We make multirotors for experienced hobby pilots and sell them through specialist dealers, who also do the repairs.
We need a 7-inch long-range FPV quadcopter: an open-frame aircraft with four rotors, flown by hand through video goggles. The pilot supplies the battery.

1. Supply is a six-cell pack, 22.2 V. Each rotor must give 22 N at full throttle.
2. It carries 2 kg on top, battery included. With that load it hovers for at least 10 minutes on an 8 Ah pack.
3. Mass without battery is at most 650 g.
4. It fits our dealers' carrying case, 480 × 480 × 170 mm inside, with propellers and antennas fitted and the battery off.
5. The pilot sets the camera by hand from level to 45° up. At every setting, at least 80° of the view ahead, seen in plan, is clear of the propellers.
6. Analogue video at 5.8 GHz and control at 915 MHz, both usable at 10 km in open air.
7. It takes parts that dealers stock: circuit boards with M3 fixings on a 30.5 mm square, motors with four M3 screws on a 19 mm circle, propellers for M5 shafts, cameras 19 mm wide with M2 side screws, XT60 battery plugs and SMA video antennas.
8. A dealer can change a motor or a broken arm with hand tools, without soldering or lifting out the circuit boards.
9. It flies in dry weather at up to 35 °C and lands on grass and grit.
10. We will build 2,000 a year. Our workshop can't cut carbon fibre, and a small team assembles everything by hand at benches.

# The design

**What the rotors must lift**

At the mass limit the loaded aircraft weighs (0.65 + 2) × 9.81 = 26 N, or 6.5 N a rotor. Four rotors at 22 N give 88 N, 3.4 times the weight.

A 7-inch disc has an area of 0.0248 m². The ideal power for 26 N on four discs is 26^1.5 / √(2 × 1.2 × 0.0992) = 272 W. At an assumed overall efficiency of 50% that is about 540 W, or 24 A. An 8 Ah pack used to 80% holds 142 Wh, which lasts about 16 minutes.

One rotor at 22 N needs 423 W ideally, and about 700 W at the shaft at 60% efficiency. A peak torque of 0.32 N m delivers that at 21,000 rpm.

**Wider than long, for the camera**

With the rotors on a square and arms of 162 mm, the front discs leave only 74° clear when the camera looks 45° up. A larger square with the same camera position reaches 80° at 300 mm spacing. It then measures 478 mm in a 480 mm case, and each arm grows by 50 mm.

I keep the 162 mm arm and turn it outwards, to 50° from the body's centre line. The motors stand 211 mm apart lengthwise and 247 mm across. The clear view is 92° at 45° up, and neighbouring discs clear each other by 33 mm.

**A body on two levels**

The arms are clamped between two 2 mm plates. Running both plates the full length would add about 13 g. Instead the bottom plate runs forward to the camera and the middle plate runs back to the antennas. A top deck spans both and carries the battery on a 2.5 mm rubber pad.

Six standoffs of 25 mm and two of 32 mm close the body. The power board's capacitor stands 3.9 mm below the deck, and the battery leads arch to about 2 mm below it. Standoffs of 20 mm would put the deck into the capacitor.

**Arms without carbon**

The arms are 5 mm phenolic laminate. The weakest section is at the outer frame screw, 117 mm from the motor, where 16.7 mm of width loses a 3.2 mm hole. Stress is 22 × 117 / 55 mm³ = 47 MPa, against a bending strength of about 100 MPa. That leaves out the notch at the hole and fatigue, so the arm's strength isn't shown until it has survived repeated full-thrust loading.

Stiffness is the poorer side. The tip rises by 22 × 108³ / (3 × 7,000 × 150) = 9 mm at full thrust. Glass-epoxy of equal mass would be 3.7 mm thick and only about a seventh stiffer. At 5 mm it would be nearly three times as stiff, for about 7 g more an arm. I take phenolic for its low mass and easy routing, and keep glass-epoxy in the same outline as the fallback.

**A motor that opens for cleaning**

The bought stator is 28 mm across and 7 mm high, wound for 1,350 rpm/V: 30,000 rpm unloaded at 22.2 V. Hover needs 0.32 × 6.5 / 22 = 0.095 N m against 0.18 N m continuous.

Fourteen magnets, 0.88 mm thick, run 0.2 mm from the stator in a steel ring with a 1.4 mm wall. Half a magnet's width, 2.35 mm, at about 1 T puts 1.7 T in that wall, near the steel's knee.

Windows in the aluminium bell cool the windings but also admit grit. The shaft therefore slides in its two 6 × 12 × 4 mm bearings, held by one M3 screw that a key reaches through the arm. With that screw out, the bell pulls off. Thrust passes through an O-ring to the lower bearing, which bears up against a step in the base; 22 N is a small part of its rating.

A flanged M5 nut clamps the propeller. At a friction of 0.15 and a mean radius of 4.5 mm, 0.32 N m needs about 470 N of clamping.

**How each family is made**

- Plates, arms and camera cheeks are routed from phenolic sheet, so each outline needs only a cutter path. Inside corners are rounded or relieved.
- Standoffs, motor bases and bells are turned from 7075; bases and bells are then milled.
- The magnets' ring is turned from mild-steel tube. The shaft is turned from tempered 42CrMo4 bar, then ground.
- The battery pad is die-cut from EPDM sheet, and the wire sleeves are sawn from polycarbonate tube. Both circuit boards are FR4.
- Propellers total 8,000 a year in two hands, which justifies two injection moulds. They are PA6-GF30, with draft and a cored hub.
- The tail holder is printed in PA12, because its leaning socket and crossing bores would need slides in a mould.
- Stators, bearings, magnets, camera, radios, connectors and fasteners are bought.

**Camera in front, antennas behind**

Two cheeks pinch the camera with M2 screws. The deck stops it at 9° down and 77° up. Its 7 g, within 10 mm of the pivot, needs 0.0007 N m to hold; screw friction should give about 0.05 N m.

An upright video antenna would reach 184 mm and not fit the case. Leaning back 35°, it reaches 152 mm. The control antenna crosses below it, about 14 mm under the rear blades.

At 10 km, 5.8 GHz loses 128 dB in free space. A 3 W transmitter (34.8 dBm) leaves −93 dBm before antenna gain, and 1 W would leave 5 dB less.

**Current, boards and wires**

Four motors at 45.8 A draw 183 A, while the XT60 is rated at 60 A. The speed controller allows that full throttle for 2 s, then folds back to 60 A in all. It warms the leads by about 15 °C a second, so 2 s adds 30 °C where 10 s would add 150 °C. The next burst waits until the rms current, counted from the start of the last one, is down to 60 A. At hover that takes about 20 s: √((2 × 183² + 20 × 24²) / 22) = 60 A. The 2 s must come down further if the XT60 overheats on test.

It sits lowest in the stack on soft grommets, with the flight controller above. Two 12 AWG leads arch over the transmitter, so the stack can float. Three 18 AWG wires run along each arm through a sleeve and a three-pole connector. Signal plugs have ten, seven, four and three ways, so unlike supplies can't be swapped.

**Building and mending**

The arms go on the bottom plate, then the middle plate with its press nuts, then screws and standoffs. Motors, radios and boards follow, then nose, tail and deck. Propellers go on last.

Two screws hold an arm. Its root is forked round the stack screw, so it slides outwards with the boards in place; the stack screws may need easing if the plates pinch. A spare motor comes with its sleeve and plug fitted.

For a bare stocked motor, dealers get a kit: a sleeve, a plug on three short leads, three crimp splices and shrink tube. A splice is 15 mm long, and the 18 mm of tube that will cover it has to wait beside it during crimping, 33 mm in all. The sleeve is therefore only 16 mm long and ends 36 mm short of the plug; a 51 mm sleeve would leave 1 mm.

**Check against the brief**

1. 22 N a rotor: to be tested, and available only in bursts.
2. 2 kg and 10 minutes: to be tested; the estimate is 16 minutes.
3. Mass: met, 560 g against 650 g.
4. Case: met, about 421 × 425 × 152 mm in 480 × 480 × 170 mm.
5. Camera: met, −9° to 77°, with about 92° clear at 45° up.
6. 10 km links: to be tested.
7. Stocked parts: met at all six interfaces: 30.5 mm board square, 19 mm motor circle, M5 shaft, 19 mm camera, XT60 and SMA.
8. Repairs: met for an arm and for a motor supplied with its sleeve and plug fitted. For a bare stocked motor, crimping takes 33 of the 36 mm beside the sleeve; a trial with the kit's splices and tool has to settle whether that is enough.
9. Heat and grit: to be tested. The speed controller may reach 66 to 90 °C in a loaded hover. The transmitter sheds 12 W and needs moving air, so the flight controller keeps it on low power whenever the rotors stand still.
10. Volume and workshop: met for the workshop, as nothing is carbon. The volume is open: each aircraft has 56 magnets to glue, and the bench hours for 2,000 a year have to be worked out.

Weak spots, all still open:

- **Arm stiffness.** 2.4 N/mm under about 70 g resonates near 30 Hz, which may limit the flight controller's gains. This is the first thing to test; if the gains suffer, the arms change to 5 mm glass-epoxy.
- **Arm screws.** They have about 1.5 mm of full thread in their nuts, because they must end below the motor wires. With the root's inner end bearing on the bottom plate, 155 mm from the motor, the load is about 22 × 155 / 38 = 90 N, part of which adds to the tightening force. If the thread strips under both, the nuts need longer shanks.
- **Magnets.** Being thin, they lose their margin against demagnetising at an estimated 140 °C. Their temperature after repeated bursts at 35 °C must be measured; too near that, they need a more heat-resistant grade.
- **Propellers.** The 0.3 mm trailing edges may be hard to fill, and root fatigue is untested. A thrown blade can injure, so both hands must first pass an overspeed and fatigue run; thicker roots would mean altering the moulds.
- **Motor supply.** It has no fuse, since a blown fuse would drop the aircraft. A short drops it anyway and can start a fire, so the plus lead needs a fuse that rides out the 183 A bursts. That need is missed: the fuse's rating and its place under the deck have to be worked out.

**A missing fuse and unproven blades**

The model below still lacks the fuse. That holds up its release, and so do the propeller run and the other open points above.

design.py (build123d, millimetres) builds the pieces and their assembly, and ends with product, the parts list, where each made piece names the folder of its shop programs. Its other words: bodies: what moves as one, the first standing still; joins: how the copies of a body hold; joints: a tree, each at 0 in the pose drawn; holds_by: the pair that keeps a setting, or hand, or load; stops: copies that meet at the end of a range; cables: drawn only; order: each copy with the way it comes from, and how far; show: about six seconds of the product at work; yearly: how many are made in a year; spec: the ratings, loads, sizes and flows of such a product; drives: what moves each axis; tools: tool points with their payload; balances: it walks, flies, swims or balances. Part 1 of 2:

FILE: design.py
"""Seven-inch long-range FPV quadcopter. The nose points to -x, the left side to -y."""
import math

from build123d import *


UP = (Align.CENTER, Align.CENTER, Align.MIN)
DOWN = (Align.CENTER, Align.CENTER, Align.MAX)
SIDES = (1, -1)
QUADRANTS = ((1, 1), (-1, 1), (1, -1), (-1, -1))  # rotors 1 to 4: rear right, front right, rear left, front left

# Fasteners
M2, M3, M5 = 2, 3, 5
PITCH = {M2: 0.4, M3: 0.5, M5: 0.8}
M2_CLEAR, M3_CLEAR = 2.2, 3.2
BUTTON_D, BUTTON_H = 5.7, 1.65  # ISO 7380 M3
SUNK_D = 4.5  # ISO 10642 M2
PRESS_NUT_D, PRESS_NUT_H, PRESS_NUT_SHANK, PRESS_NUT_DEPTH = 6.3, 1.5, 4.2, 0.9
LEAD_IN = 0.3
DRILL_POINT = 0.18  # height of a 140 degree point, in diameters

# Heights: the bottom plate lies under the arms, the middle plate over them
PLATE_T, ARM_T, STANDOFF_L = 2, 5, 25
Z_BOTTOM = BUTTON_H
Z_ARM = Z_BOTTOM + PLATE_T
Z_MIDDLE = Z_ARM + ARM_T
Z_BAY = Z_MIDDLE + PLATE_T
Z_DECK = Z_BAY + STANDOFF_L
Z_TOP = Z_DECK + PLATE_T
NOSE_STANDOFF_L = Z_DECK - Z_ARM
STANDOFF_D, STANDOFF_CHAMFER, STANDOFF_THREAD, STANDOFF_DRILLED = 5, 0.2, 8.5, 11

# Plan: each place is the right-hand one of a pair
MOTOR_X, MOTOR_Y, ARM_ANGLE = 105.5, 123.5, 50
NOSE_POST, MIDDLE_POST, TAIL_POST = (-95, 14.7), (26, 14.7), (102.5, 8)
STACK_PITCH = 30.5  # standard flight stack pattern
STACK_POST = (STACK_PITCH / 2, STACK_PITCH / 2)
ARM_BOLT = (30.5, 34)
CORNER_R = 2

# Arm, about the motor axis, x outward
MOTOR_PCD = 19  # standard motor foot, four M3
ARM_CHAMFER, ARM_SHAFT_HOLE, ARM_SEAM = 0.5, 8, 0.05
ARM_TIP = (31.5, 0, 4)
ARM_PAD = [(7, 12.2, 4.4), (0, 9.2, 5), (-9.5, 12.6, 4), (-12.3, 5.3, 3)]
ARM_WINDOW = [(24.5, 0, 1.5), (14.5, 4.7, 1.5), (10.5, 0, 1.5), (14.5, -4.7, 1.5)]
ARM_ROOT = [(9.7, 23), (ARM_SEAM, 23), (ARM_SEAM, 10), (10, ARM_SEAM), (19, ARM_SEAM), (31, 12), (31, 21)]  # in the frame's plan; the four roots butt
ARM_FORK_W, ARM_FORK_L, ARM_FORK_R = 3.4, 20, 1  # the root slides off the stack screw, so two screws free an arm

# Plates: right halves, from nose to tail
NOSE_EDGE = [(-91.5, 4.5), (-99, 9.5, 1), (-99, 16.5), (-92, 19.7), (-56.5, 20), (-54, 17.5)]
FRONT_LOBE = [(-32.5, 24), (-48, 42.5, 3), (-27.3, 42.5, 3), (-10, 23, 8)]
REAR_LOBE = [(10, 23, 8), (25.6, 40.5, 3), (46.3, 40.5, 3), (33, 24.5)]
TAIL_EDGE = [(93, 17.3, 6), (106.5, 10.5, 4)]
BOTTOM_OUTLINE = [*NOSE_EDGE, (-39, 17.5), *FRONT_LOBE, *REAR_LOBE]
MIDDLE_OUTLINE = [*FRONT_LOBE, *REAR_LOBE, (38, 19.5), *TAIL_EDGE]
DECK_OUTLINE = [*NOSE_EDGE, (-33.5, 17.5), (-31, 20.3), (-7.5, 20.3), (-5, 17.5), (5, 17.5), (7.5, 20.3), (29.5, 20.3), (32, 17.5), (52, 17.5), (54, 18.7), *TAIL_EDGE]
DECK_FRONT_WINDOW = [(-39, 2.7), (10, 2.7), (5.5, 6), (-31.5, 9.3)]
DECK_REAR_WINDOW = [(28.5, 2.7), (77.5, 2.7), (70, 10.5), (33, 7)]
WINDOW_R = 1
TIE_SLOT_AT, TIE_SLOT_L, TIE_SLOT_W = (-80.5, 15.7), 12, 2
LIGHTENING_D = 14  # under the stack
SPARE_BAY_X, SPARE_BAY_PITCHES = -53.5, (20, 25.5)  # standard board patterns in the nose bay

# Battery pad
PAD_T, PAD_R = 2.5, 0.6  # squeezed by the straps, it still holds the pack clear of the deck screws' heads
PAD_OUTLINE = [(12.5, 0), (4.5, 9), (-22.5, 11), (-19, 14.5), (5, 14.5), (10, 9.7), (28.5, 9.7), (33, 14.2), (61, 15), (58, 11), (34.5, 9.3), (25.5, 0)]
PAD_WINDOW = [(11.5, 6.6), (16.5, 1.6), (22.3, 1.6), (27.3, 6.6)]

# Camera and its cheeks
CAMERA_W, CAMERA_TILT, CAMERA_RANGE = 19, 35, (-9, 77)  # standard micro camera; its case and its lens stop on the top deck
PIVOT_X, PIVOT_Z, LENS_RISE = -99.5, 22, 3
CAMERA_BACK, CAMERA_FRONT, LENS_BACK, LENS_FRONT, LENS_D, GLASS_D = 8, 2, -12, -17.5, 15, 11.3
CAMERA_THREAD, CAMERA_EAR_D, CASE_SCREW_D, CASE_SCREW_Y, PUPIL_D = 5, 5, 1.8, 8.4, 4.5
CHEEK_Y = CAMERA_W / 2 + PLATE_T / 2
TAB_X, TAB_L, TAB_PLAY, TAB_RELIEF, SLOT_RELIEF = -90, 5, 0.05, 0.9, 0.8
PINCH = 0.05  # at each end: cheeks and tail holder stand taller than their standoffs, so the deck screws clamp them
Z_CHEEK, Z_CHEEK_TOP = Z_ARM - PINCH, Z_DECK + PINCH
CHEEK_NOSE = [(-101.5, Z_CHEEK_TOP, 3), (-120.5, 24.5, 4), (-110, Z_CHEEK, 3)]
CHEEK_HEEL = [(-75.5, Z_CHEEK, 1.5), (-84.5, 25, 5), (-84.5, Z_CHEEK_TOP, 0.5)]
CHEEK_WINDOWS = [[(-113, 18), (-107.5, 8.5), (-82, 8.5), (-86.5, 18)], [(-111.5, 26), (-88.5, 26), (-88.5, 31.5), (-101.5, 31.5)]]
CHEEK_SLOT_X, CHEEK_SLOT_L = -108, 11.5

# Motor 2807, about its axis, z from the top of the arm
BASE_H, BASE_D, BASE_STAR = 3.5, 26, ((8, 0, 4), (16.2, 45, 3.2))  # valley and foot: radius, angle, corner
STATOR_D, STATOR_H, STATOR_Z, STATOR_BORE, STATOR_SEAT_D, TEETH = 28, 7, 7, 14, 15.4, 12
YOKE_D, TOOTH_W, SHOE_T, SLOT_MOUTH, COIL_END = 17.4, 2.2, 0.9, 1.5, 1.5
LEAD_OUT_X, LEAD_OUT_Z, LEAD_OUT_L = -13, 2.3, 3.7  # it drops between two feet of the base and clocks the stator
BEARING_BORE, BEARING_D, BEARING_W, INNER_RING_D, BALL_D = 6, 12, 4, 7.8, 1.6  # MR126ZZ
BEARING_Z, BEARING_STEP_D = (3.2, 10.5), 10.8
TUBE_TOP = BEARING_Z[1] + BEARING_W
GLUE_GAP, PRESS_FIT = 0.04, 0.025
BEARING_SEAT_D, JOURNAL_D = BEARING_D - 0.015, BEARING_BORE - 0.006  # N7 and g5: the bell pulls off once its screw is out
BELL_D, BELL_Z, BELL_WALL, BELL_CEILING, BELL_CHAMFER, BELL_CONE = 34, 6.3, 0.5, 16, 1, 19.2
SEAT_D, SEAT_Z = 13, 19.65
BELL_WINDOWS, BELL_WINDOW_R, BELL_WINDOW_SPAN, BELL_WINDOW_CORNER, BELL_HOLE_D, BELL_HOLE_R = 6, (6, 15), 26, 1.4, 2.8, 9
RING_D, RING_WALL, RING_H = BELL_D - 2 * BELL_WALL, 1.4, 8  # thick enough for half a pole's flux
RING_BORE = RING_D - 2 * RING_WALL
RING_TOP = BELL_Z + RING_H
MAGNETS, MAGNET_SPAN, MAGNET_H, AIR_GAP = 14, 19, 8, 0.2
COMB_D, COMB_H, COMB_PLAY, COMB_CORNER = 28.8, 0.7, 0.03, 0.8  # the ring stops on a comb, whose teeth space the magnets
MAGNET_TOP, WINDOW_FLOOR = RING_TOP + COMB_H, BELL_CEILING - 0.2
SHAFT_Z, SHAFT_TOP, COLLAR_D, PRESS_TOP, THREAD_Z = 2.45, 34.4, 7.6, SEAT_Z - LEAD_IN, 24
SPIGOT_D = M5 - 0.02  # ground: it centres the propeller's reamed bore
SHAFT_HOLLOW_D, SHAFT_HOLLOW_L, SHAFT_THREAD, SHAFT_DRILLED = 2, 8, 6, 8.5  # depths
WASHER_D, WASHER_T, O_RING_CORD = 8, 0.5, 1  # the O-ring, squeezed by a quarter, preloads the bearings

# Propeller 7 x 4 x 3, z from its seat
BLADES, HUB_D, HUB_H, HUB_BORE, HUB_DRAFT = 3, 14, 7, M5, 0.5
HUB_CORES, HUB_CORE_D, HUB_CORE_R, HUB_CORE_DEPTH = 6, 2, 4.75, 5.5
BLADE_CAMBER, BLADE_ROOT_R = 0.035, 0.6
AEROFOIL = (2.969, -1.26, -3.516, 2.843, -1.036)  # the NACA four-digit thickness form: a round nose, thickest at three tenths
BLADE = [  # radius, leading edge y and z, trailing edge y and z, thickness, thickness of the trailing edge; this hand turns clockwise
    (4, -4.0, 5.2, 4.0, 1.4, 2.8, 1.0),
    (10, -5.5, 5.7, 5.5, 1.2, 2.5, 0.7),
    (17, -6.8, 6.1, 7.5, 1.0, 2.2, 0.4),
    (25, -7.7, 6.4, 8.8, 0.8, 2.0, 0.3),
    (35, -8.3, 6.5, 9.1, 0.8, 1.8, 0.3),
    (46, -8.3, 6.2, 8.1, 1.2, 1.6, 0.3),
    (58, -7.1, 5.6, 6.9, 1.9, 1.35, 0.3),
    (70, -4.6, 4.7, 6.4, 2.3, 1.1, 0.3),
    (79, -2.0, 3.9, 6.4, 2.3, 0.9, 0.3),
    (85, 0.3, 3.3, 6.6, 2.4, 0.7, 0.3),
    (88.6, 2.4, 3.0, 6.7, 2.4, 0.55, 0.3),
]
BLADE_ANGLES, BELL_ANGLES = (61, 28, -41, -8), (58, 5, 22, 50)
PROP_NUT_AF, PROP_NUT_FLANGE, PROP_NUT_HEX_H, PROP_NUT_H = 8, 11.8, 5.2, 7.1  # DIN 6926 M5

# Motor wiring on the arm, x from the motor axis
WIRE_D, WIRE_PITCH, WIRE_BENDS = 2.3, 2.6, (7.1, 8.5, 10)
SLEEVE_X, SLEEVE_L, SLEEVE_W, SLEEVE_H, SLEEVE_WALL = -27.5, 16, 10, 4.6, 1  # short, so that a dealer's crimp splices fit between it and the plug
MR30_X, MR30_W, MR30_H, MR30_HALF, MR30_CAP, MR30_COLLAR = -83.5, 11.6, 5.3, 7, 5, 1.2
SEAM_W, SEAM_DEPTH = 0.5, 0.25

# Stack
BOARD_T, BOARD_HOLE, BOARD_R = 1.6, 4, 4.5
GROMMET_D, GROMMET_SHORT, GROMMET_LONG = 6, 2, 4
Z_ESC = Z_BAY + PRESS_NUT_H + GROMMET_SHORT
Z_FC = Z_ESC + BOARD_T + 2 * GROMMET_LONG
Z_STACK_NUT = Z_FC + BOARD_T + GROMMET_SHORT
ESC_L, ESC_W, FC_W = 45, 42, 39
ESC_TAB = (45, 11.5)  # the battery tab reaches aft between the standoffs, inside the frame: its end and its half width
CUSHION_X, CUSHION_D = 42, 8  # a rubber foot keeps the tab's joints off the middle plate
PHASE_X, PHASE_PITCH, PHASE_HOLE = 20.3, 3.9, 1.4
PHASE_YS = [(k + 0.5) * PHASE_PITCH for k in range(3)]
BATTERY_X, BATTERY_Y, BATTERY_HOLE = 41, 8.4, 2.8  # plus on the left
CAPACITOR_X, CAPACITOR_D, CAPACITOR_L = 37, 10, 16  # it stands on the tab, between the battery leads
CAPACITOR_PITCH, CAPACITOR_LEG, CAPACITOR_HOLE, LEG_OUT = 5, 0.6, 0.9, 0.8
SIGNAL_D, SIGNAL_PITCH, SIGNAL_RISE = 0.8, 1, 1.5  # standard JST SH
SOCKET_INSET, PLUG_L, RIBBON_SPREAD = 0.5, 2, 1.4
LINK_X, CAMERA_SOCKET_Y, VTX_SOCKET_Y, RX_SOCKET_Y = -5, -7, -6, 6
PLUG_WAYS = {"Link plug": 10, "Transmitter plug": 7, "Receiver plug": 4, "Camera plug": 3}  # no plug fits a socket of another voltage

# Rear bay
VTX_X, VTX_W, VTX_PITCH, VTX_SINK_H, VTX_BOARD_T, VTX_COVER_H, VTX_FIN_PITCH = 63, 30, 25.5, 8.5, 1.2, 3.5, 5.3
MMCX_Y, MMCX_D, MMCX_PIN, MMCX_JACK, MMCX_BODY, MMCX_L = 10.5, 3.5, 2.4, 2, 4, 9  # standard MMCX, beside the battery socket
RECEIVER_AT, RECEIVER_SIZE = (88.5, 9), (18, 11, 3.5)
XT60_X, XT60_L, XT60_W, XT60_PITCH, XT60_PIN, XT60_SCREWS = 89, 15.8, 8.2, 7.2, 3.5, 23  # standard XT60 face
XT60_DEPTH, XT60_BODY, XT60_CUPS, XT60_FLANGE, XT60_PLAY = 8, 12, 17, 4.5, 0.2
LEAD_D, LEAD_SLEEVE_D, LEAD_BEND, LEAD_ANGLE, CUP_D, COAX_D = 4.2, 4.6, 14, 20, 4.6, 1.8

# Tail holder: "back" and "up" lean with the video antenna, from the middle of the control antenna
AERIAL_X, AERIAL_Z, LEAN = 118.2, 13.5, 35
HOLDER_W, HOLDER_WALL, HOLDER_SLEEVE_D, HOLDER_PLAY = 34, 3, 8, 0.3
HOLDER_GRIP, HOLDER_EDGE_R = 0.1, 1  # three flats in each sleeve press on its standoff
HOLDER_SIDE = [(-28, -5.5), (1, -5.5), (1, -2.5), (4.5, -2.5), (4.5, 18.5), (-5, 18.5), (-5, 5), (-28, 5)]
HOLDER_WINDOWS, HOLDER_WINDOW, HOLDER_BRACE = ((-7.5, -0.3), (-0.2, 12)), 6.6, 1.4
HOLDER_KNEE, BRIDGE_UP, BOSS_UP, BOSS_D = 6.5, (8.5, 18.5), 7.5, 13
SMA_BACK, SMA_D, SMA_PITCH, SMA_AF, SMA_WALL = 7.5, 6.35, 0.706, 8, 2.5  # standard SMA, 1/4-36
SMA_NUT_H, SMA_STUD, SMA_TAIL, SMA_PLUG_H, SMA_ENGAGED = 1.6, 9, 9, 7, 4.4  # the plug seats on the jack's end, clear of the nut
STALK_D, STALK_BOOT_D, STALK_BOOT, STALK_L, CAP_D, CAP_H = 3.7, 6.3, 12.5, 125, 14, 14
SHRINK_D, SHRINK_TOP, CAP_SEAM = 4.4, 21, 3.3
AERIAL_L, AERIAL_D, AERIAL_END_D, AERIAL_END_L, AERIAL_SLIT = 140, 2.2, 4.3, 17, 1.8
AERIAL_SEAT, FINGER_T, FINGER_ROOT, FINGER_GAP = AERIAL_D + 0.1, 2.2, 6.5, 0.8  # nylon needs a spring finger where polyurethane would give


def outline(corners, radius=0):
    """A polygon with round corners; a corner (x, y, r) has a radius of its own."""
    points, edges, ends = [Vector(c[:2]) for c in corners], [], []
    for k, corner in enumerate(corners):
        here, r = points[k], corner[2] if len(corner) > 2 else radius
        back, on = (points[k - 1] - here).normalized(), (points[(k + 1) % len(points)] - here).normalized()
        half = math.radians(back.get_angle(on)) / 2
        ends.append((here + back * (r / math.tan(half)), here + on * (r / math.tan(half))) if r else (here, here))
        if r:
            edges.append(Edge.make_three_point_arc(ends[k][0], here + (back + on).normalized() * (r / math.sin(half) - r), ends[k][1]))
    edges += [Edge.make_line(ends[k - 1][1], ends[k][0]) for k in range(len(ends)) if (ends[k - 1][1] - ends[k][0]).length > 1e-6]
    with BuildSketch() as shape:
        make_face(edges)
    return shape.sketch


def flipped(corners):
    return [(x, -y, *r) for x, y, *r in reversed(corners)]


def whole(half):
    return [*half, *flipped([c for c in half if c[1]])]


def pair(place):
    return [(place[0], s * place[1]) for s in SIDES]


def four(place):
    return [(sx * place[0], sy * place[1]) for sx, sy in QUADRANTS]


def turned(profile):
    """The section of a round piece, (radius, z), ready to revolve about z."""
    return Plane.XZ * outline(profile)


def hexagon(across_flats):
    with BuildSketch() as shape:
        RegularPolygon(across_flats / 2, 6, major_radius=False)
    return shape.sketch


def on_arm(x, y):
    """A place of the frame's plan as the rear right arm sees it."""
    p = Vector(x - MOTOR_X, y - MOTOR_Y).rotate(Axis.Z, -ARM_ANGLE)
    return p.X, p.Y


def leaning(x, z):
    return Plane(origin=(x, 0, z), x_dir=Vector(1, 0, 0).rotate(Axis.Y, LEAN), z_dir=Vector(0, 0, 1).rotate(Axis.Y, LEAN))


# ---------------------------------------------------------------- frame


def make_arm():
    fork = Vector(on_arm(*STACK_POST))
    with BuildPart() as arm:
        with BuildSketch() as plan:
            add(outline([ARM_TIP, *ARM_PAD, *[on_arm(*c) for c in ARM_ROOT], *flipped(ARM_PAD)], CORNER_R))
            SlotCenterPoint(fork - (ARM_FORK_L / 2, 0), fork, ARM_FORK_W, mode=Mode.SUBTRACT)
            fillet(plan.vertices().filter_by(lambda v: v.X < fork.X - 1 and abs(v.Y - fork.Y) < ARM_FORK_W / 2 + 0.01), ARM_FORK_R)
            add(outline(ARM_WINDOW), mode=Mode.SUBTRACT)
        extrude(amount=ARM_T / 2, both=True)
        chamfer(arm.edges().filter_by(Axis.Z, reverse=True), ARM_CHAMFER)
        with Locations((0, 0, ARM_T / 2)):
            Hole(ARM_SHAFT_HOLE / 2)
            with PolarLocations(MOTOR_PCD / 2, 4, 45):
                Hole(M3_CLEAR / 2)
            with Locations(*[on_arm(*p) for p in (MIDDLE_POST, ARM_BOLT)]):
                Hole(M3_CLEAR / 2)
    return arm.part


def tab_slot():
    """Square-ended, with a cutter's relief beside each corner."""
    x, y, r = (TAB_L + TAB_PLAY) / 2, (PLATE_T + TAB_PLAY) / 2, SLOT_RELIEF
    corner = [(x, y + r, r), (x - 2 * r, y + r, r), (x - 2 * r, y, 0)]
    return outline(whole([*corner, *[(-x, y, r) for x, y, r in reversed(corner)]]))


def nose_openings():
    """Holes and slots that the bottom plate and the top deck share."""
    with BuildSketch() as openings:
        with Locations(*pair(NOSE_POST)):
            Circle(M3_CLEAR / 2)
        with Locations(*pair((TAB_X, CHEEK_Y))):
            add(tab_slot())
        with Locations(*pair(TIE_SLOT_AT)):
            SlotOverall(TIE_SLOT_L, TIE_SLOT_W)
    return openings.sketch


def make_bottom_plate():
    with BuildPart() as plate:
        with BuildSketch():
            add(outline(whole(BOTTOM_OUTLINE), CORNER_R))
            add(nose_openings(), mode=Mode.SUBTRACT)
            with Locations(*four(STACK_POST), *four(MIDDLE_POST), *four(ARM_BOLT)):
                Circle(M3_CLEAR / 2, mode=Mode.SUBTRACT)
            for pitch in SPARE_BAY_PITCHES:
                with Locations((SPARE_BAY_X, 0)), GridLocations(pitch, pitch, 2, 2):
                    Circle(M2_CLEAR / 2, mode=Mode.SUBTRACT)
        extrude(amount=PLATE_T)
    return plate.part


def make_middle_plate():
    with BuildPart() as plate:
        with BuildSketch():
            add(outline(whole(MIDDLE_OUTLINE), CORNER_R))
            Circle(LIGHTENING_D / 2, mode=Mode.SUBTRACT)
            with Locations(*four(STACK_POST), *four(ARM_BOLT)):
                Circle(PRESS_NUT_SHANK / 2, mode=Mode.SUBTRACT)
            with Locations(*four(MIDDLE_POST), *pair(TAIL_POST)):
                Circle(M3_CLEAR / 2, mode=Mode.SUBTRACT)
            with Locations((VTX_X, 0)), GridLocations(VTX_PITCH, VTX_PITCH, 2, 2):
                Circle(M2_CLEAR / 2, mode=Mode.SUBTRACT)
        extrude(amount=PLATE_T)
    return plate.part


def make_top_deck():
    with BuildPart() as deck:
        with BuildSketch():
            add(outline(whole(DECK_OUTLINE), CORNER_R))
            add(nose_openings(), mode=Mode.SUBTRACT)
            for window in (DECK_FRONT_WINDOW, DECK_REAR_WINDOW):
                add(outline(window, WINDOW_R), mode=Mode.SUBTRACT)
                add(outline(flipped(window), WINDOW_R), mode=Mode.SUBTRACT)
            with Locations(*four(MIDDLE_POST), *pair(TAIL_POST)):
                Circle(M3_CLEAR / 2, mode=Mode.SUBTRACT)
            with Locations((XT60_X, 0)):
                RectangleRounded(XT60_W + XT60_PLAY, XT60_L + XT60_PLAY, WINDOW_R, mode=Mode.SUBTRACT)
        extrude(amount=PLATE_T)
        with Locations(*[(XT60_X, s * XT60_SCREWS / 2, PLATE_T) for s in SIDES]):
            CounterSinkHole(M2_CLEAR / 2, SUNK_D / 2, counter_sink_angle=90)
    return deck.part


def make_camera_cheek():
    """Drawn flat: its x and y are the aircraft's x and z."""

    def tab(z, way):  # with a cutter's relief at each root
        half = [(TAB_L / 2 + 2.5 * TAB_RELIEF, 0, 0), (TAB_L / 2 + 2.5 * TAB_RELIEF, -1.2 * TAB_RELIEF, TAB_RELIEF), (TAB_L / 2, -1.2 * TAB_RELIEF, TAB_RELIEF), (TAB_L / 2, PLATE_T - PINCH, LEAD_IN)]
        return [(TAB_X + way * x, z + way * y, r) for x, y, r in [*half, *[(-x, y, r) for x, y, r in reversed(half)]]]

    with BuildPart() as cheek:
        with BuildSketch():
            add(outline([*CHEEK_NOSE, *tab(Z_CHEEK, -1), *CHEEK_HEEL, *tab(Z_CHEEK_TOP, 1)]))
            for window in CHEEK_WINDOWS:
                add(outline(window, WINDOW_R), mode=Mode.SUBTRACT)
            with Locations((CHEEK_SLOT_X, PIVOT_Z)):
                SlotOverall(CHEEK_SLOT_L, M2_CLEAR, mode=Mode.SUBTRACT)
            with Locations((PIVOT_X, PIVOT_Z)):
                Circle(M2_CLEAR / 2, mode=Mode.SUBTRACT)
        extrude(amount=PLATE_T / 2, both=True)
    return cheek.part


def tapped_bore(thread, drilled):
    """An M3 blind hole, (radius, depth) from its mouth to the drill's point."""
    core = M3 - PITCH[M3]
    return [(M3 / 2 + 0.1, 0), (M3 / 2, 0.1), (M3 / 2, thread), (core / 2, thread), (core / 2, drilled), (0, drilled + DRILL_POINT * core)]


def standoff_section(length):
    end = [*reversed(tapped_bore(STANDOFF_THREAD, STANDOFF_DRILLED)), (STANDOFF_D / 2 - STANDOFF_CHAMFER, 0), (STANDOFF_D / 2, STANDOFF_CHAMFER)]
    return turned([*end, *[(r, length - z) for r, z in reversed(end)]])


def make_standoff():
    with BuildPart() as standoff:
        revolve(standoff_section(STANDOFF_L), Axis.Z)
    return standoff.part


def make_nose_standoff():
    with BuildPart() as standoff:
        revolve(standoff_section(NOSE_STANDOFF_L), Axis.Z)
    return standoff.part


def make_battery_pad():
    with BuildPart() as pad:
        with BuildSketch():
            add(outline(whole(PAD_OUTLINE), PAD_R))
            for window in (PAD_WINDOW, flipped(PAD_WINDOW)):
                add(outline(window, PAD_R), mode=Mode.SUBTRACT)
        extrude(amount=PAD_T)
    return pad.part


def make_wire_sleeve():
    with BuildPart() as sleeve:
        with BuildSketch(Plane.YZ):
            RectangleRounded(SLEEVE_W, SLEEVE_H, SLEEVE_WALL)
            Rectangle(SLEEVE_W - 2 * SLEEVE_WALL, SLEEVE_H - 2 * SLEEVE_WALL, mode=Mode.SUBTRACT)
        extrude(amount=SLEEVE_L / 2, both=True)
    return sleeve.part


def sleeve_bore():
    """Round, with three flats that lead in from both ends."""
    bore, length = (STANDOFF_D + HOLDER_PLAY) / 2, STANDOFF_L + 2 * PINCH
    flat = (STANDOFF_D - HOLDER_GRIP) / 2
    with BuildPart() as room:
        Cylinder(bore, length, align=UP)
        with BuildSketch():
            RegularPolygon(flat, 3, major_radius=False)
        extrude(amount=length, mode=Mode.INTERSECT)
        revolve(turned([(0, 0), (bore + LEAD_IN, 0), (flat - 0.1, 1), (flat - 0.1, length - 1), (bore + LEAD_IN, length), (0, length)]), Axis.Z)
    return room.part


def aerial_clip():
    """The seat, its mouth, and the gap that frees the rear jaw as a finger."""
    seat, slit, mouth = AERIAL_SEAT / 2, AERIAL_SLIT / 2, AERIAL_D / 2 + LEAD_IN
    jaw = [(slit, 0), (slit, -1.2), (mouth, -2.6), (mouth, -6)]
    rear = HOLDER_SIDE[4][0] - FINGER_T
    front, slant = rear - FINGER_GAP, FINGER_GAP / math.sqrt(2)
    with BuildSketch() as clip:
        Circle(seat)
        add(outline([*jaw, *[(-x, y) for x, y in reversed(jaw)]]))
        add(outline([(slant, 0), (rear, rear - slant), (rear, FINGER_ROOT, FINGER_GAP / 2), (front, FINGER_ROOT, FINGER_GAP / 2), (front, front + slant), (0, slant)]))
    return clip.sketch


def make_tail_holder():
    """Its origin lies on the middle plate, between the tail standoffs."""
    lean = leaning(AERIAL_X - TAIL_POST[0], AERIAL_Z - Z_BAY)
    side = Plane(origin=lean.origin, x_dir=lean.x_dir, z_dir=(0, -1, 0))
    post, outer, inner = TAIL_POST[1], HOLDER_W / 2, HOLDER_W / 2 - HOLDER_WALL
    wall = [(0, post), (HOLDER_SLEEVE_D / 2 - 1, post), (HOLDER_KNEE + 1, inner), (HOLDER_W, inner), (HOLDER_W, outer), (HOLDER_KNEE - 0.5, outer, 3), (0, post + HOLDER_WALL)]
    front, back = HOLDER_SIDE[5][0], HOLDER_SIDE[4][0]
    bridge = [(SMA_BACK - 4.5, 4), (front, inner), (front, outer), (back, outer), (SMA_BACK + 2.5, 4.5)]
    with BuildPart() as holder:
        with BuildSketch(side):
            add(outline(HOLDER_SIDE))
        extrude(amount=outer + 1, both=True)
        with BuildSketch(Plane.XY.offset(-HOLDER_WALL * 2)):
            add(outline(wall))
            add(outline(flipped(wall)))
        extrude(amount=2 * STANDOFF_L, mode=Mode.INTERSECT)
        with BuildSketch(lean.offset(BRIDGE_UP[0])):
            add(outline(whole(bridge)))
        extrude(amount=BRIDGE_UP[1] - BRIDGE_UP[0])
        with BuildSketch(lean.offset(BOSS_UP)), Locations((SMA_BACK, 0)):
            Circle(BOSS_D / 2)
        extrude(amount=BRIDGE_UP[1] - BOSS_UP)
        front_corner = lambda edge: all(abs((p := lean.to_local_coords(edge @ s)).X - front) + abs(abs(p.Y) - outer) < 0.01 for s in (0, 1))
        fillet(holder.edges().filter_by(front_corner), HOLDER_EDGE_R)
        with Locations(*[(0, s * post, -PINCH) for s in SIDES]):
            Cylinder(HOLDER_SLEEVE_D / 2, STANDOFF_L + 2 * PINCH, align=UP)
            add(sleeve_bore(), mode=Mode.SUBTRACT)
        for at, depth in zip(HOLDER_WINDOWS, (2 * HOLDER_WALL, HOLDER_WALL)):  # braced windows; the upper one ends at the bridge
            with BuildSketch(side.offset(outer - depth), side.offset(-outer)), Locations(at):
                Rectangle(HOLDER_WINDOW, HOLDER_WINDOW)
                Rectangle(2 * HOLDER_WINDOW, HOLDER_BRACE, rotation=90 - LEAN, mode=Mode.SUBTRACT)
            extrude(amount=depth, mode=Mode.SUBTRACT)
        with BuildSketch(side):
            add(aerial_clip())
        extrude(amount=outer, both=True, mode=Mode.SUBTRACT)
        with BuildSketch(lean.offset(BOSS_UP)), Locations((SMA_BACK, 0)):  # the jack's hexagon can't turn
            add(hexagon(SMA_AF + HOLDER_PLAY))
        extrude(amount=BRIDGE_UP[1] - SMA_WALL - BOSS_UP, mode=Mode.SUBTRACT)
        with BuildSketch(lean.offset(BOSS_UP)), Locations((SMA_BACK, 0)):
            Circle((SMA_D + HOLDER_PLAY) / 2)
        extrude(amount=BRIDGE_UP[1], mode=Mode.SUBTRACT)
    return holder.part


# ---------------------------------------------------------------- motor and propeller

TUBE_R = (STATOR_BORE - GLUE_GAP) / 2
BASE_OUTSIDE = [(TUBE_R - LEAD_IN, TUBE_TOP), (TUBE_R, TUBE_TOP - LEAD_IN), (TUBE_R, STATOR_Z), (STATOR_SEAT_D / 2, STATOR_Z), (STATOR_SEAT_D / 2, BASE_H), (BASE_D / 2, BASE_H), (BASE_D / 2, 0)]
BASE_INSIDE = [(BEARING_D / 2 + 0.15, TUBE_TOP), (BEARING_SEAT_D / 2, TUBE_TOP - LEAD_IN), (BEARING_SEAT_D / 2, BEARING_Z[1]), (BEARING_STEP_D / 2, BEARING_Z[1]), (BEARING_STEP_D / 2, BEARING_Z[0] + BEARING_W), (BEARING_SEAT_D / 2, BEARING_Z[0] + BEARING_W), (BEARING_SEAT_D / 2, LEAD_IN), (BEARING_D / 2 + LEAD_IN, 0)]
BELL_OUTSIDE = [(SEAT_D / 2, SEAT_Z), (SEAT_D / 2, BELL_CONE), (BELL_D / 2 - BELL_CHAMFER, BELL_CEILING + BELL_CHAMFER), (BELL_D / 2, BELL_CEILING), (BELL_D / 2, BELL_Z)]
BELL_INSIDE = [(RING_D / 2 + 0.15, BELL_Z), (RING_D / 2, BELL_Z + LEAD_IN), (RING_D / 2, RING_TOP), (COMB_D / 2, RING_TOP), (COMB_D / 2, BELL_CEILING), (M5 / 2 + LEAD_IN, BELL_CEILING), (M5 / 2, BELL_CEILING + LEAD_IN), (M5 / 2, SEAT_Z)]
RING_R = (RING_D - GLUE_GAP) / 2
SHAFT_LOWER = [(BEARING_BORE / 2 - LEAD_IN, SHAFT_Z), (JOURNAL_D / 2, SHAFT_Z + LEAD_IN), (JOURNAL_D / 2, TUBE_TOP), (COLLAR_D / 2, TUBE_TOP), (COLLAR_D / 2, BELL_CEILING)]
SHAFT_UPPER = [(M5 / 2 - 0.6, SHAFT_TOP), (M5 / 2, SHAFT_TOP - 0.6), (M5 / 2, THREAD_Z), (SPIGOT_D / 2, THREAD_Z - LEAD_IN), (SPIGOT_D / 2, SEAT_Z), ((M5 + PRESS_FIT) / 2, PRESS_TOP), ((M5 + PRESS_FIT) / 2, BELL_CEILING), (COLLAR_D / 2, BELL_CEILING)]


def base_feet():
    star = [(Vector(r, 0).rotate(Axis.Z, 90 * k + angle), corner) for k in range(4) for r, angle, corner in BASE_STAR]
    return outline([(p.X, p.Y, corner) for p, corner in star])


def make_motor_base():
    with BuildPart() as base:
        revolve(turned([*BASE_OUTSIDE, *reversed(BASE_INSIDE)]), Axis.Z)
        extrude(base_feet(), amount=TUBE_TOP, mode=Mode.INTERSECT)
        with PolarLocations(MOTOR_PCD / 2, 4, 45):
            Cylinder(M3 / 2, BASE_H, align=UP, mode=Mode.SUBTRACT)
    return base.part


def bell_window():
    apex, rim = BELL_WINDOW_R
    x, y = rim * math.cos(math.radians(BELL_WINDOW_SPAN)), rim * math.sin(math.radians(BELL_WINDOW_SPAN))
    with BuildSketch() as window:
        with BuildLine():
            Polyline((x, y), (apex, 0), (x, -y))
            ThreePointArc((x, -y), (rim, 0), (x, y))
        make_face()
        fillet(window.vertices(), BELL_WINDOW_CORNER)
    return window.sketch


def magnet_pocket():
    """The gap between two teeth of the comb, open toward the axis."""
    flank = lambda r: Vector(r, COMB_PLAY).rotate(Axis.Z, MAGNET_SPAN / 2)
    mouth, back = flank(COMB_D / 2 - 1), flank(RING_BORE / 2 + COMB_CORNER)
    return outline(whole([(mouth.X, mouth.Y, COMB_CORNER), (back.X, back.Y, COMB_CORNER)]))


def make_motor_bell():
    with BuildPart() as bell:
        revolve(turned([*BELL_OUTSIDE, *BELL_INSIDE]), Axis.Z)
        with BuildSketch(Plane.XY.offset(RING_TOP)), PolarLocations(0, MAGNETS):
            add(magnet_pocket())
        extrude(amount=COMB_H, mode=Mode.SUBTRACT)
        with BuildSketch(Plane.XY.offset(WINDOW_FLOOR)):
            with PolarLocations(0, BELL_WINDOWS):
                add(bell_window())
            with PolarLocations(BELL_HOLE_R, BELL_WINDOWS, 180 / BELL_WINDOWS):
                Circle(BELL_HOLE_D / 2)
        extrude(amount=SEAT_Z - WINDOW_FLOOR, mode=Mode.SUBTRACT)
    return bell.part


def make_flux_ring():
    with BuildPart() as ring:
        revolve(turned([(RING_BORE / 2, BELL_Z), (RING_R, BELL_Z), (RING_R, RING_TOP - LEAD_IN), (RING_R - LEAD_IN, RING_TOP), (RING_BORE / 2, RING_TOP)]), Axis.Z)
    return ring.part


def make_magnet():
    inner, outer = STATOR_D / 2 + AIR_GAP, (RING_BORE - GLUE_GAP) / 2
    with BuildPart() as magnet:
        revolve(turned([(inner, MAGNET_TOP - MAGNET_H), (outer, MAGNET_TOP - MAGNET_H), (outer, MAGNET_TOP), (inner, MAGNET_TOP)]), Axis.Z, MAGNET_SPAN)
    return magnet.part


def make_motor_shaft():
    hollow = [(0, SHAFT_TOP - SHAFT_HOLLOW_L - DRILL_POINT * SHAFT_HOLLOW_D), (SHAFT_HOLLOW_D / 2, SHAFT_TOP - SHAFT_HOLLOW_L), (SHAFT_HOLLOW_D / 2, SHAFT_TOP)]
    tapped = [(r, SHAFT_Z + depth) for r, depth in tapped_bore(SHAFT_THREAD, SHAFT_DRILLED)]
    with BuildPart() as shaft:
        revolve(turned([*hollow, *SHAFT_UPPER, *reversed(SHAFT_LOWER[:-1]), *tapped]), Axis.Z)
    return shaft.part


def make_stator_core():
    with BuildPart() as core:
        with BuildSketch(Plane.XY.offset(STATOR_Z)):
            Circle(STATOR_D / 2)
            Circle(STATOR_D / 2 - SHOE_T, mode=Mode.SUBTRACT)
            with PolarLocations(STATOR_D / 2, TEETH, 180 / TEETH):
                Rectangle(4 * SHOE_T, SLOT_MOUTH, mode=Mode.SUBTRACT)
            with PolarLocations((YOKE_D + STATOR_D - SHOE_T) / 4 - 0.1, TEETH):
                Rectangle((STATOR_D - YOKE_D) / 2, TOOTH_W)
            Circle(YOKE_D / 2)
            Circle(STATOR_BORE / 2, mode=Mode.SUBTRACT)
        extrude(amount=STATOR_H)
    return core.part


def make_stator_winding():
    inner, outer, under = YOKE_D / 2 + 0.2, STATOR_D / 2 - SHOE_T - 0.5, STATOR_Z - COIL_END
    with BuildPart() as coil:
        for r in (inner, outer):
            with BuildSketch(Plane.YZ.offset(r)), Locations((0, STATOR_Z + STATOR_H / 2)):
                RectangleRounded(2 * r * math.tan(math.pi / TEETH) - 0.4, STATOR_H + 2 * COIL_END, COIL_END)
        loft()
        with Locations((outer, 0, STATOR_Z)):
            Box(outer, TOOTH_W, STATOR_H, align=UP, mode=Mode.SUBTRACT)
    with BuildPart() as winding:
        with PolarLocations(0, TEETH):
            add(coil.part)
        revolve(turned([(inner + 0.6, under - 0.6), (inner + 1.8, under - 0.6), (inner + 1.8, under + 0.5), (inner + 0.6, under + 0.5)]), Axis.Z)  # crossovers
        with Locations((LEAD_OUT_X, 0, LEAD_OUT_Z - WIRE_D / 2)):  # the three phase ends
            Box(LEAD_OUT_L, 2 * WIRE_PITCH + WIRE_D, under - 0.3 - LEAD_OUT_Z + WIRE_D / 2, align=(Align.MIN, Align.CENTER, Align.MIN))
    return winding.part


def ball_track(play=0):
    with BuildPart() as track, Locations((0, 0, BEARING_W / 2)):  # a bearing's balls as one ring
        Torus((BEARING_BORE + BEARING_D) / 4, BALL_D / 2 + play)
    return track.part


def make_bearing_outer_ring():
    bore, rim, shield = INNER_RING_D / 2 + 0.1, BEARING_D / 2, BEARING_D / 2 - 0.8
    half = [(bore, 0.3), (shield, 0.3), (shield, 0), (rim - 0.2, 0), (rim, 0.2)]
    with BuildPart() as ring:
        revolve(turned([*half, *[(r, BEARING_W - z) for r, z in reversed(half)]]), Axis.Z)
        add(ball_track())
    return ring.part


def make_bearing_inner_ring():
    with BuildPart() as ring:
        Cylinder(INNER_RING_D / 2, BEARING_W, align=UP)
        Hole(BEARING_BORE / 2)
        chamfer(ring.edges().filter_by(GeomType.CIRCLE).group_by(SortBy.RADIUS)[0], 0.2)
        add(ball_track(0.03), mode=Mode.SUBTRACT)
    return ring.part


def make_o_ring():
    with BuildPart() as ring:
        Torus((BEARING_BORE + O_RING_CORD) / 2, O_RING_CORD / 2)
    return ring.part


def make_shaft_washer():
    with BuildPart() as washer:
        Cylinder(WASHER_D / 2, WASHER_T, align=DOWN)
        Hole(M3_CLEAR / 2)
    return washer.part


def blade_point(row, hand, s, face=0):
    """At s of the chord from the leading edge: face is 1 for the blade's back, -1 for its underside, 0 for its camber line."""
    x, y0, z0, y1, z1, thick, edge = row
    half = face and ((thick - 0.3 * edge) * sum(a * s**n for a, n in zip(AEROFOIL, (0.5, 1, 2, 3, 4))) + edge * s) / 2
    camber = 4 * BLADE_CAMBER * (y1 - y0) * s * (1 - s)
    return Vector(x, hand * (y0 + (y1 - y0) * s), z0 + (z1 - z0) * s + camber + face * half)


def blade_section(row, hand):
    """One curve from the trailing edge round the nose and back."""
    along = [k / 6 for k in range(-6, 7)]
    skin = Edge.make_spline([blade_point(row, hand, t * t, math.copysign(1, t)) for t in along], parameters=along)
    return Face(Wire([skin, Edge.make_line(skin @ 1, skin @ 0)]))


def propeller(hand):
    taper = HUB_H * math.tan(math.radians(HUB_DRAFT))
    with BuildPart() as blade:
        loft([blade_section(row, hand) for row in BLADE])
    with BuildPart() as core:
        Cone(HUB_CORE_D / 2, HUB_CORE_D / 2 - taper, HUB_CORE_DEPTH, align=UP)
        fillet(core.edges().group_by(Axis.Z)[-1], BLADE_ROOT_R)
    with BuildPart() as rotor:
        Cone(HUB_D / 2, HUB_D / 2 - taper, HUB_H, align=UP)
        fillet(rotor.edges().group_by(Axis.Z)[-1], 0.5)
        with PolarLocations(0, BLADES):
            add(blade.part)
        on_hub = lambda edge: all(abs(math.hypot(p.X, p.Y) - HUB_D / 2) < 2 * taper for p in edge.positions([0, 0.5, 1]))
        fillet(rotor.edges().filter_by(GeomType.BSPLINE).filter_by(on_hub), BLADE_ROOT_R)
        Cylinder(HUB_BORE / 2, HUB_H, align=UP, mode=Mode.SUBTRACT)
        with PolarLocations(HUB_CORE_R, HUB_CORES, 180 / HUB_CORES):
            add(core.part, mode=Mode.SUBTRACT)
    return rotor.part


def make_propeller_cw():
    return propeller(1)


def make_propeller_ccw():
    return propeller(-1)


# ---------------------------------------------------------------- boards


def make_speed_controller():
    end, half = ESC_TAB
    x, y = ESC_L / 2, ESC_W / 2
    with BuildPart() as board:
        with BuildSketch():
            add(outline(whole([(-x, y), (x, y), (x, half, 1), (end, half, 2)]), BOARD_R))
            with Locations(*four(STACK_POST)):
                Circle(BOARD_HOLE / 2, mode=Mode.SUBTRACT)
            with Locations(*[p for pad_y in PHASE_YS for p in four((PHASE_X, pad_y))]):
                Circle(PHASE_HOLE / 2, mode=Mode.SUBTRACT)
            with Locations(*pair((BATTERY_X, BATTERY_Y))):
                Circle(BATTERY_HOLE / 2, mode=Mode.SUBTRACT)
            with Locations(*pair((CAPACITOR_X, CAPACITOR_PITCH / 2))):
                Circle(CAPACITOR_HOLE / 2, mode=Mode.SUBTRACT)
        extrude(amount=BOARD_T)
    return board.part


def make_flight_controller():
    with BuildPart() as board:
        with BuildSketch():
            RectangleRounded(FC_W, FC_W, BOARD_R)
            with Locations(*four(STACK_POST)):
                Circle(BOARD_HOLE / 2, mode=Mode.SUBTRACT)
        extrude(amount=BOARD_T)
    return board.part


def make_grommet():
    """Its groove is centred on z = 0, with the long end up."""
    bore, waist, rim, lip = M3 / 2, BOARD_HOLE / 2, GROMMET_D / 2, BOARD_T / 2
    with BuildPart() as grommet:
        revolve(turned([(bore, -lip - GROMMET_SHORT), (rim, -lip - GROMMET_SHORT, 0.5), (rim, -lip), (waist, -lip), (waist, lip), (rim, lip), (rim, lip + GROMMET_LONG, 0.5), (bore, lip + GROMMET_LONG)]), Axis.Z)
    return grommet.part

# ---------------------------------------------------------------- bought units


def make_camera():
    """About its pivot, looking along -x."""
    with BuildPart() as case:
        with BuildSketch(Plane.YZ.offset(CAMERA_BACK)), Locations((0, LENS_RISE)):
            RectangleRounded(CAMERA_W, CAMERA_W, 1.5)
        extrude(amount=CAMERA_FRONT - CAMERA_BACK)
        for x, width, radius in ((CAMERA_FRONT, CAMERA_W, 1.5), (CAMERA_FRONT - 5, LENS_D, 6)):
            with BuildSketch(Plane.YZ.offset(x)), Locations((0, LENS_RISE)):
                RectangleRounded(width, width, radius)
        loft()
        for x, diameter in ((LENS_BACK + 2.5, LENS_D - 0.5), (LENS_BACK, LENS_D - 3)):  # lock ring and M12 barrel
            with BuildSketch(Plane.YZ.offset(x)), Locations((0, LENS_RISE)):
                Circle(diameter / 2)
            extrude(amount=CAMERA_FRONT - x)
        with BuildSketch(Plane.XZ), Locations((CAMERA_FRONT / 2, 0)):
            SlotCenterToCenter(CAMERA_FRONT, CAMERA_EAR_D)
        extrude(amount=CAMERA_W / 2, both=True)
        for s in SIDES:
            with Locations(Plane(origin=(0, s * CAMERA_W / 2, 0), z_dir=(0, s, 0))):
                Hole(M2 / 2, CAMERA_THREAD)
        with BuildSketch(Plane.YZ.offset(CAMERA_FRONT)), Locations(*[(s * CASE_SCREW_Y, LENS_RISE + 1.5) for s in SIDES]):  # the heads of the case's screws
            Circle(CASE_SCREW_D / 2)
        extrude(amount=-4)
    return case.part


def make_lens_ring():
    length = LENS_BACK - LENS_FRONT
    with BuildPart() as ring:
        revolve(turned([(0, 0), (LENS_D / 2 - 1, 0), (LENS_D / 2, 1), (LENS_D / 2, length, 0.5), (GLASS_D / 2, length), (GLASS_D / 2, length - 1.5), (0, length - 1.5)]), Axis.Z)
    return ring.part


def make_lens_glass():
    with BuildPart() as glass:
        with BuildSketch(Plane.XZ):
            with BuildLine():
                Polyline((0, 0.5), (0, -1.5), (GLASS_D / 2, -1.5), (GLASS_D / 2, -0.5))
                TangentArc((0, 0.5), (GLASS_D / 2, -0.5), tangent=(1, 0))
            make_face()
        revolve(axis=Axis.Z)
        with BuildSketch():  # the rim of the inner lens
            Circle(PUPIL_D / 2 + 0.3)
            Circle(PUPIL_D / 2, mode=Mode.SUBTRACT)
        extrude(amount=1, mode=Mode.SUBTRACT)
    return glass.part


def mr30_face(less=0):
    with BuildSketch(Plane.YZ) as face:
        RectangleRounded(MR30_W - less, MR30_H - less, 1.5 - less / 2)
    return face.sketch


def mr30_seam():
    with BuildPart() as seam:
        extrude(mr30_face(), amount=SEAM_W, dir=(-1, 0, 0))
        extrude(mr30_face(2 * SEAM_DEPTH), amount=SEAM_W, dir=(-1, 0, 0), mode=Mode.SUBTRACT)
    return seam.part


def make_motor_plug():
    """The male half of an MR30 pair: its shroud reaches to -x from the seam at x = 0."""
    length = 2 * MR30_HALF - MR30_COLLAR
    with BuildPart() as plug:
        extrude(mr30_face(), amount=length, dir=(-1, 0, 0))
        extrude(mr30_face(1.6), amount=MR30_HALF - 1, dir=(-1, 0, 0), mode=Mode.SUBTRACT)
        with Locations((0, 0, 0), (MR30_COLLAR + SEAM_W - length, 0, 0)):
            add(mr30_seam(), mode=Mode.SUBTRACT)
    return plug.part


def make_motor_socket():
    with BuildPart() as socket:
        extrude(mr30_face(), amount=MR30_COLLAR, dir=(1, 0, 0))
        extrude(mr30_face(1.6), amount=MR30_HALF - 1, dir=(-1, 0, 0))
    return socket.part


def make_plug_cap():
    with BuildPart() as cap:
        extrude(mr30_face(), amount=MR30_CAP, dir=(1, 0, 0))
        chamfer(cap.edges().group_by(Axis.X)[-1], 0.4)
        with Locations(Plane.YZ.offset(MR30_CAP)), GridLocations(WIRE_PITCH, 0, 3, 1):
            Hole(WIRE_D / 2 + 0.05, 1.5)
    return cap.part


def make_signal_plug(ways):
    """Along +x from the socket's mouth."""
    with BuildPart() as plug:  # only what stands out of the socket
        Box(PLUG_L, (ways + 1) * SIGNAL_PITCH, 2 * SIGNAL_RISE, align=(Align.MIN, Align.CENTER, Align.CENTER))
        with Locations(Plane.YZ.offset(PLUG_L)), GridLocations(SIGNAL_PITCH, 0, ways, 1):
            Hole(SIGNAL_D / 2)
    return plug.part


def make_battery_socket():
    """Its mouth lies at z = 0, flush with the top deck."""
    x, y = XT60_W / 2 - 0.8, XT60_L / 2 - 0.8
    with BuildPart() as socket:
        with BuildSketch():
            RectangleRounded(XT60_W, XT60_L, WINDOW_R)
        extrude(amount=-XT60_BODY)
        with BuildSketch(Plane.XY.offset(-PLATE_T)):
            SlotOverall(XT60_SCREWS + 6, XT60_W - 1, rotation=90)
            with Locations(*pair((0, XT60_SCREWS / 2))):
                Circle(M2 / 2, mode=Mode.SUBTRACT)
        extrude(amount=-XT60_FLANGE)
        with BuildSketch():
            add(outline([(x, -y), (x, y - 2), (x - 2, y), (2 - x, y), (-x, y - 2), (-x, -y)]))  # keyed at its minus end
        extrude(amount=-XT60_DEPTH, mode=Mode.SUBTRACT)
        with Locations(*pair((0, XT60_PITCH / 2))):
            Hole(XT60_PIN / 2)
    return socket.part


def make_battery_pin():
    cup = CUP_D / 2
    with BuildPart() as pin:
        revolve(turned([(0, -1), (XT60_PIN / 2, -1, 1), (XT60_PIN / 2, -XT60_BODY), (cup, -XT60_BODY), (cup, -XT60_CUPS), (0, -XT60_CUPS)]), Axis.Z)
        Box(XT60_PIN, 0.4, XT60_DEPTH - 2, align=DOWN, mode=Mode.SUBTRACT)
    return pin.part


def make_socket_cover():
    """The XT60's sheath: it shuts each solder cup in, and lets its lead out toward the nose."""
    room = XT60_CUPS - XT60_BODY + XT60_PLAY
    with BuildPart() as cover:
        with BuildSketch(Plane.XY.offset(-XT60_BODY)):
            RectangleRounded(XT60_W, XT60_L, WINDOW_R)
        extrude(amount=-room - 0.8)
        with BuildSketch(Plane.XY.offset(-XT60_BODY)):
            for s in SIDES:
                cup = Vector(0, s * XT60_PITCH / 2)
                SlotCenterPoint(cup - Vector(XT60_W / 2, 0).rotate(Axis.Z, -s * LEAD_ANGLE), cup, CUP_D + XT60_PLAY)
        extrude(amount=-room, mode=Mode.SUBTRACT)
    return cover.part


def make_capacitor():
    r = CAPACITOR_D / 2
    with BuildPart() as can:
        revolve(turned([(0, 0), (r, 0, 0.8), (r, 1.9), (r - 0.5, 2.7), (r, 3.5), (r, CAPACITOR_L, 0.8), (0, CAPACITOR_L)]), Axis.Z)
        with Locations(*pair((0, CAPACITOR_PITCH / 2))):
            Cylinder(CAPACITOR_LEG / 2, BOARD_T + LEG_OUT, align=DOWN)
    return can.part


def make_tab_cushion():
    with BuildPart() as foot:
        Cone(0.42 * CUSHION_D, CUSHION_D / 2, Z_ESC - Z_BAY, align=DOWN)
    return foot.part


def make_transmitter_sink():
    with BuildPart() as sink:
        with BuildSketch():
            RectangleRounded(VTX_W, VTX_W, 2)
        extrude(amount=VTX_SINK_H)
        with GridLocations(VTX_FIN_PITCH, 0, 4, 1):
            Box(1.6, VTX_W, VTX_SINK_H - 2.5, align=UP, mode=Mode.SUBTRACT)
        with BuildSketch(Plane.XY.offset(VTX_SINK_H / 2 - SEAM_W)):  # the seam round its waist
            RectangleRounded(VTX_W, VTX_W, 2)
            RectangleRounded(VTX_W - 2 * SEAM_DEPTH, VTX_W - 2 * SEAM_DEPTH, 2, mode=Mode.SUBTRACT)
        extrude(amount=SEAM_W, mode=Mode.SUBTRACT)
        with GridLocations(VTX_PITCH, VTX_PITCH, 2, 2):
            Cylinder(M2 / 2, VTX_SINK_H - 2.5, align=UP, mode=Mode.SUBTRACT)
    return sink.part


def make_transmitter_board():
    with BuildPart() as board:
        with BuildSketch():
            RectangleRounded(VTX_W, VTX_W, 2)
        extrude(amount=VTX_BOARD_T)
        with Locations(Plane.YZ.offset(VTX_W / 2)), Locations((MMCX_Y, VTX_BOARD_T / 2)):  # the antenna's jack
            Cylinder(MMCX_D / 2, MMCX_JACK, align=UP)
            Cylinder(MMCX_PIN / 2, MMCX_JACK, align=UP, mode=Mode.SUBTRACT)
        with Locations((0, 0, VTX_BOARD_T)), GridLocations(VTX_PITCH, VTX_PITCH, 2, 2):  # the heads of the screws that hold it on its sink
            Cylinder(1.7, 1.3, align=UP)
            with Locations((0, 0, 0.5)):
                for turn in (0, 90):
                    Box(2, 0.5, 1, rotation=(0, 0, turn), align=UP, mode=Mode.SUBTRACT)
    return board.part


def make_coaxial_plug():
    """Its pin lies in the jack, below z = 0."""
    pin, body, crimp = MMCX_PIN / 2, MMCX_D / 2, COAX_D / 2 + 0.4
    with BuildPart() as plug:
        revolve(turned([(0, -MMCX_JACK), (pin - LEAD_IN, -MMCX_JACK), (pin, LEAD_IN - MMCX_JACK), (pin, 0), (body, 0), (body, MMCX_BODY), (crimp, MMCX_BODY), (crimp, MMCX_L), (0, MMCX_L)]), Axis.Z)
    return plug.part


def make_transmitter_cover():
    with BuildPart() as cover:
        Box(VTX_W - 1, VTX_W - 2, VTX_COVER_H, align=UP)
        with GridLocations(VTX_PITCH, VTX_PITCH, 2, 2):
            Cylinder(2.8, VTX_COVER_H, align=UP, mode=Mode.SUBTRACT)
        with Locations((0, 0, VTX_COVER_H)), GridLocations(VTX_FIN_PITCH / 2, 0, 7, 1):
            Box(1.4, VTX_W, 1.5, align=DOWN, mode=Mode.SUBTRACT)
    return cover.part


def make_receiver():
    with BuildPart() as receiver:
        Box(*RECEIVER_SIZE, align=UP)
        fillet(receiver.edges().filter_by(Axis.X), 1)
    return receiver.part


def make_control_antenna():
    end, wire, middle = AERIAL_L / 2, AERIAL_D / 2, HOLDER_W / 2 - HOLDER_WALL - HOLDER_PLAY
    half = [(AERIAL_END_D / 2, middle), (wire, middle), (wire, end - AERIAL_END_L), (AERIAL_END_D / 2, end - AERIAL_END_L), (AERIAL_END_D / 2, end, 0.5), (0, end)]
    with BuildPart() as antenna:
        revolve(turned(whole(half)), Axis.Z)
    return antenna.part


def make_antenna_jack():
    """SMA bulkhead jack; its hexagon bears at z = 0."""
    with BuildPart() as jack:
        extrude(hexagon(SMA_AF), amount=-2)
        Cylinder(SMA_D / 2, SMA_STUD, align=UP)
        Cylinder(2, SMA_TAIL, align=DOWN)
    return jack.part


def nut_blank(across_flats, height):
    """The turned shape that takes the corners off a hexagon."""
    flat, corner = across_flats / 2, across_flats / 2 * 1.16
    edge = (corner - flat) * 0.6
    return turned([(0, 0), (flat, 0), (corner, edge), (corner, height - edge), (flat, height), (0, height)])


def make_antenna_nut():
    with BuildPart() as nut:
        extrude(hexagon(SMA_AF), amount=SMA_NUT_H)
        revolve(nut_blank(SMA_AF, SMA_NUT_H), Axis.Z, mode=Mode.INTERSECT)
        Hole(SMA_D / 2)
    return nut.part


def make_antenna_plug():
    with BuildPart() as plug:
        extrude(hexagon(SMA_AF), amount=SMA_PLUG_H)
        revolve(nut_blank(SMA_AF, SMA_PLUG_H), Axis.Z, mode=Mode.INTERSECT)
        Cylinder(SMA_D / 2, SMA_ENGAGED, align=UP, mode=Mode.SUBTRACT)
    return plug.part


def make_video_antenna():
    stalk, boot, cap, foot = STALK_D / 2, STALK_BOOT_D / 2, CAP_D / 2, STALK_L + 4
    stem = [(0, 0), (boot, 0), (boot, STALK_BOOT, 0.8), (SHRINK_D / 2, STALK_BOOT + 0.7), (SHRINK_D / 2, SHRINK_TOP), (stalk, SHRINK_TOP + 0.5), (stalk, STALK_L)]
    neck = [(boot, STALK_L, 0.4), (boot, foot - 1.5, 2), (cap, foot, 2)]
    seam = [(cap, foot + CAP_SEAM - SEAM_W / 2), (cap - SEAM_DEPTH, foot + CAP_SEAM), (cap, foot + CAP_SEAM + SEAM_W / 2)]
    with BuildPart() as antenna:
        revolve(turned([*stem, *neck, *seam, (cap - 0.2, foot + CAP_H, 1.5), (0, foot + CAP_H)]), Axis.Z)
    return antenna.part


# ---------------------------------------------------------------- standard fasteners


def shank(d, length):
    return [(0, -length), (d / 2 - 0.12 * d, -length), (d / 2, 0.12 * d - length)]


def make_button_screw(length):
    with BuildPart() as screw:
        with BuildSketch(Plane.XZ):
            with BuildLine():
                Polyline((1.3, BUTTON_H), (0, BUTTON_H), *shank(M3, length), (M3 / 2, 0), (BUTTON_D / 2, 0), (BUTTON_D / 2, 0.3))
                RadiusArc((BUTTON_D / 2, 0.3), (1.3, BUTTON_H), -3)
            make_face()
        revolve(axis=Axis.Z)
        extrude(Plane.XY.offset(BUTTON_H) * hexagon(2), amount=-1.1, mode=Mode.SUBTRACT)
    return screw.part


def make_cap_screw(length):
    with BuildPart() as screw:
        revolve(turned([*shank(M2, length), (M2 / 2, 0), (1.9, 0), (1.9, M2, 0.2), (0, M2)]), Axis.Z)
        extrude(Plane.XY.offset(M2) * hexagon(1.5), amount=-1.1, mode=Mode.SUBTRACT)
    return screw.part


def make_sunk_screw(length):
    with BuildPart() as screw:
        revolve(turned([*shank(M2, length), (M2 / 2, (M2 - SUNK_D) / 2), (SUNK_D / 2, 0), (0, 0)]), Axis.Z)
        extrude(hexagon(1.3), amount=-0.8, mode=Mode.SUBTRACT)
    return screw.part


def make_press_nut():
    with BuildPart() as nut:
        Cylinder(PRESS_NUT_D / 2, PRESS_NUT_H, align=UP)
        Cylinder(PRESS_NUT_SHANK / 2, PRESS_NUT_DEPTH, align=DOWN)
        Hole(M3 / 2)
    return nut.part


def make_stack_nut():
    with BuildPart() as nut:
        extrude(hexagon(5.5), amount=2.4)
        revolve(nut_blank(5.5, 2.4), Axis.Z, mode=Mode.INTERSECT)
        revolve(turned([(0, 2.4), (2.6, 2.4), (2.6, 4, 0.6), (0, 4)]), Axis.Z)
        Hole(M3 / 2)
    return nut.part


def make_propeller_nut():
    flat, flange = PROP_NUT_AF / 2, PROP_NUT_FLANGE / 2
    with BuildPart() as nut:
        extrude(hexagon(PROP_NUT_AF), amount=PROP_NUT_HEX_H)
        revolve(nut_blank(PROP_NUT_AF, PROP_NUT_HEX_H), Axis.Z, mode=Mode.INTERSECT)
        revolve(turned([(0, 0), (flange, 0), (flange, 1), (flat - 0.1, 1.9), (flat - 0.1, PROP_NUT_H, 0.9), (0, PROP_NUT_H)]), Axis.Z)
        Hole(M5 / 2)
    return nut.part


# ---------------------------------------------------------------- places

OVER = Rot(180, 0, 0)
HEADINGS = [math.degrees(math.atan2(sy * math.sin(math.radians(ARM_ANGLE)), sx * math.cos(math.radians(ARM_ANGLE)))) for sx, sy in QUADRANTS]
AXES = [Pos(x, y, Z_MIDDLE) for x, y in four((MOTOR_X, MOTOR_Y))]
MOTORS = [axis * Rot(0, 0, heading) for axis, heading in zip(AXES, HEADINGS)]
ROTORS = [axis * Rot(0, 0, angle) for axis, angle in zip(AXES, BELL_ANGLES)]
PROPS = [axis * Pos(0, 0, SEAT_Z) * Rot(0, 0, angle) for axis, angle in zip(AXES, BLADE_ANGLES)]
PLUGS = [motor * Pos(MR30_X, 0, MR30_H / 2) for motor in MOTORS]
CAMERA = Pos(PIVOT_X, 0, PIVOT_Z) * Rot(0, CAMERA_TILT, 0)
PIVOTS = [CAMERA * Pos(0, s * (CAMERA_W / 2 + PLATE_T), 0) * Rot(-90 * s, 0, 0) for s in SIDES]
TAIL = leaning(AERIAL_X, AERIAL_Z).location
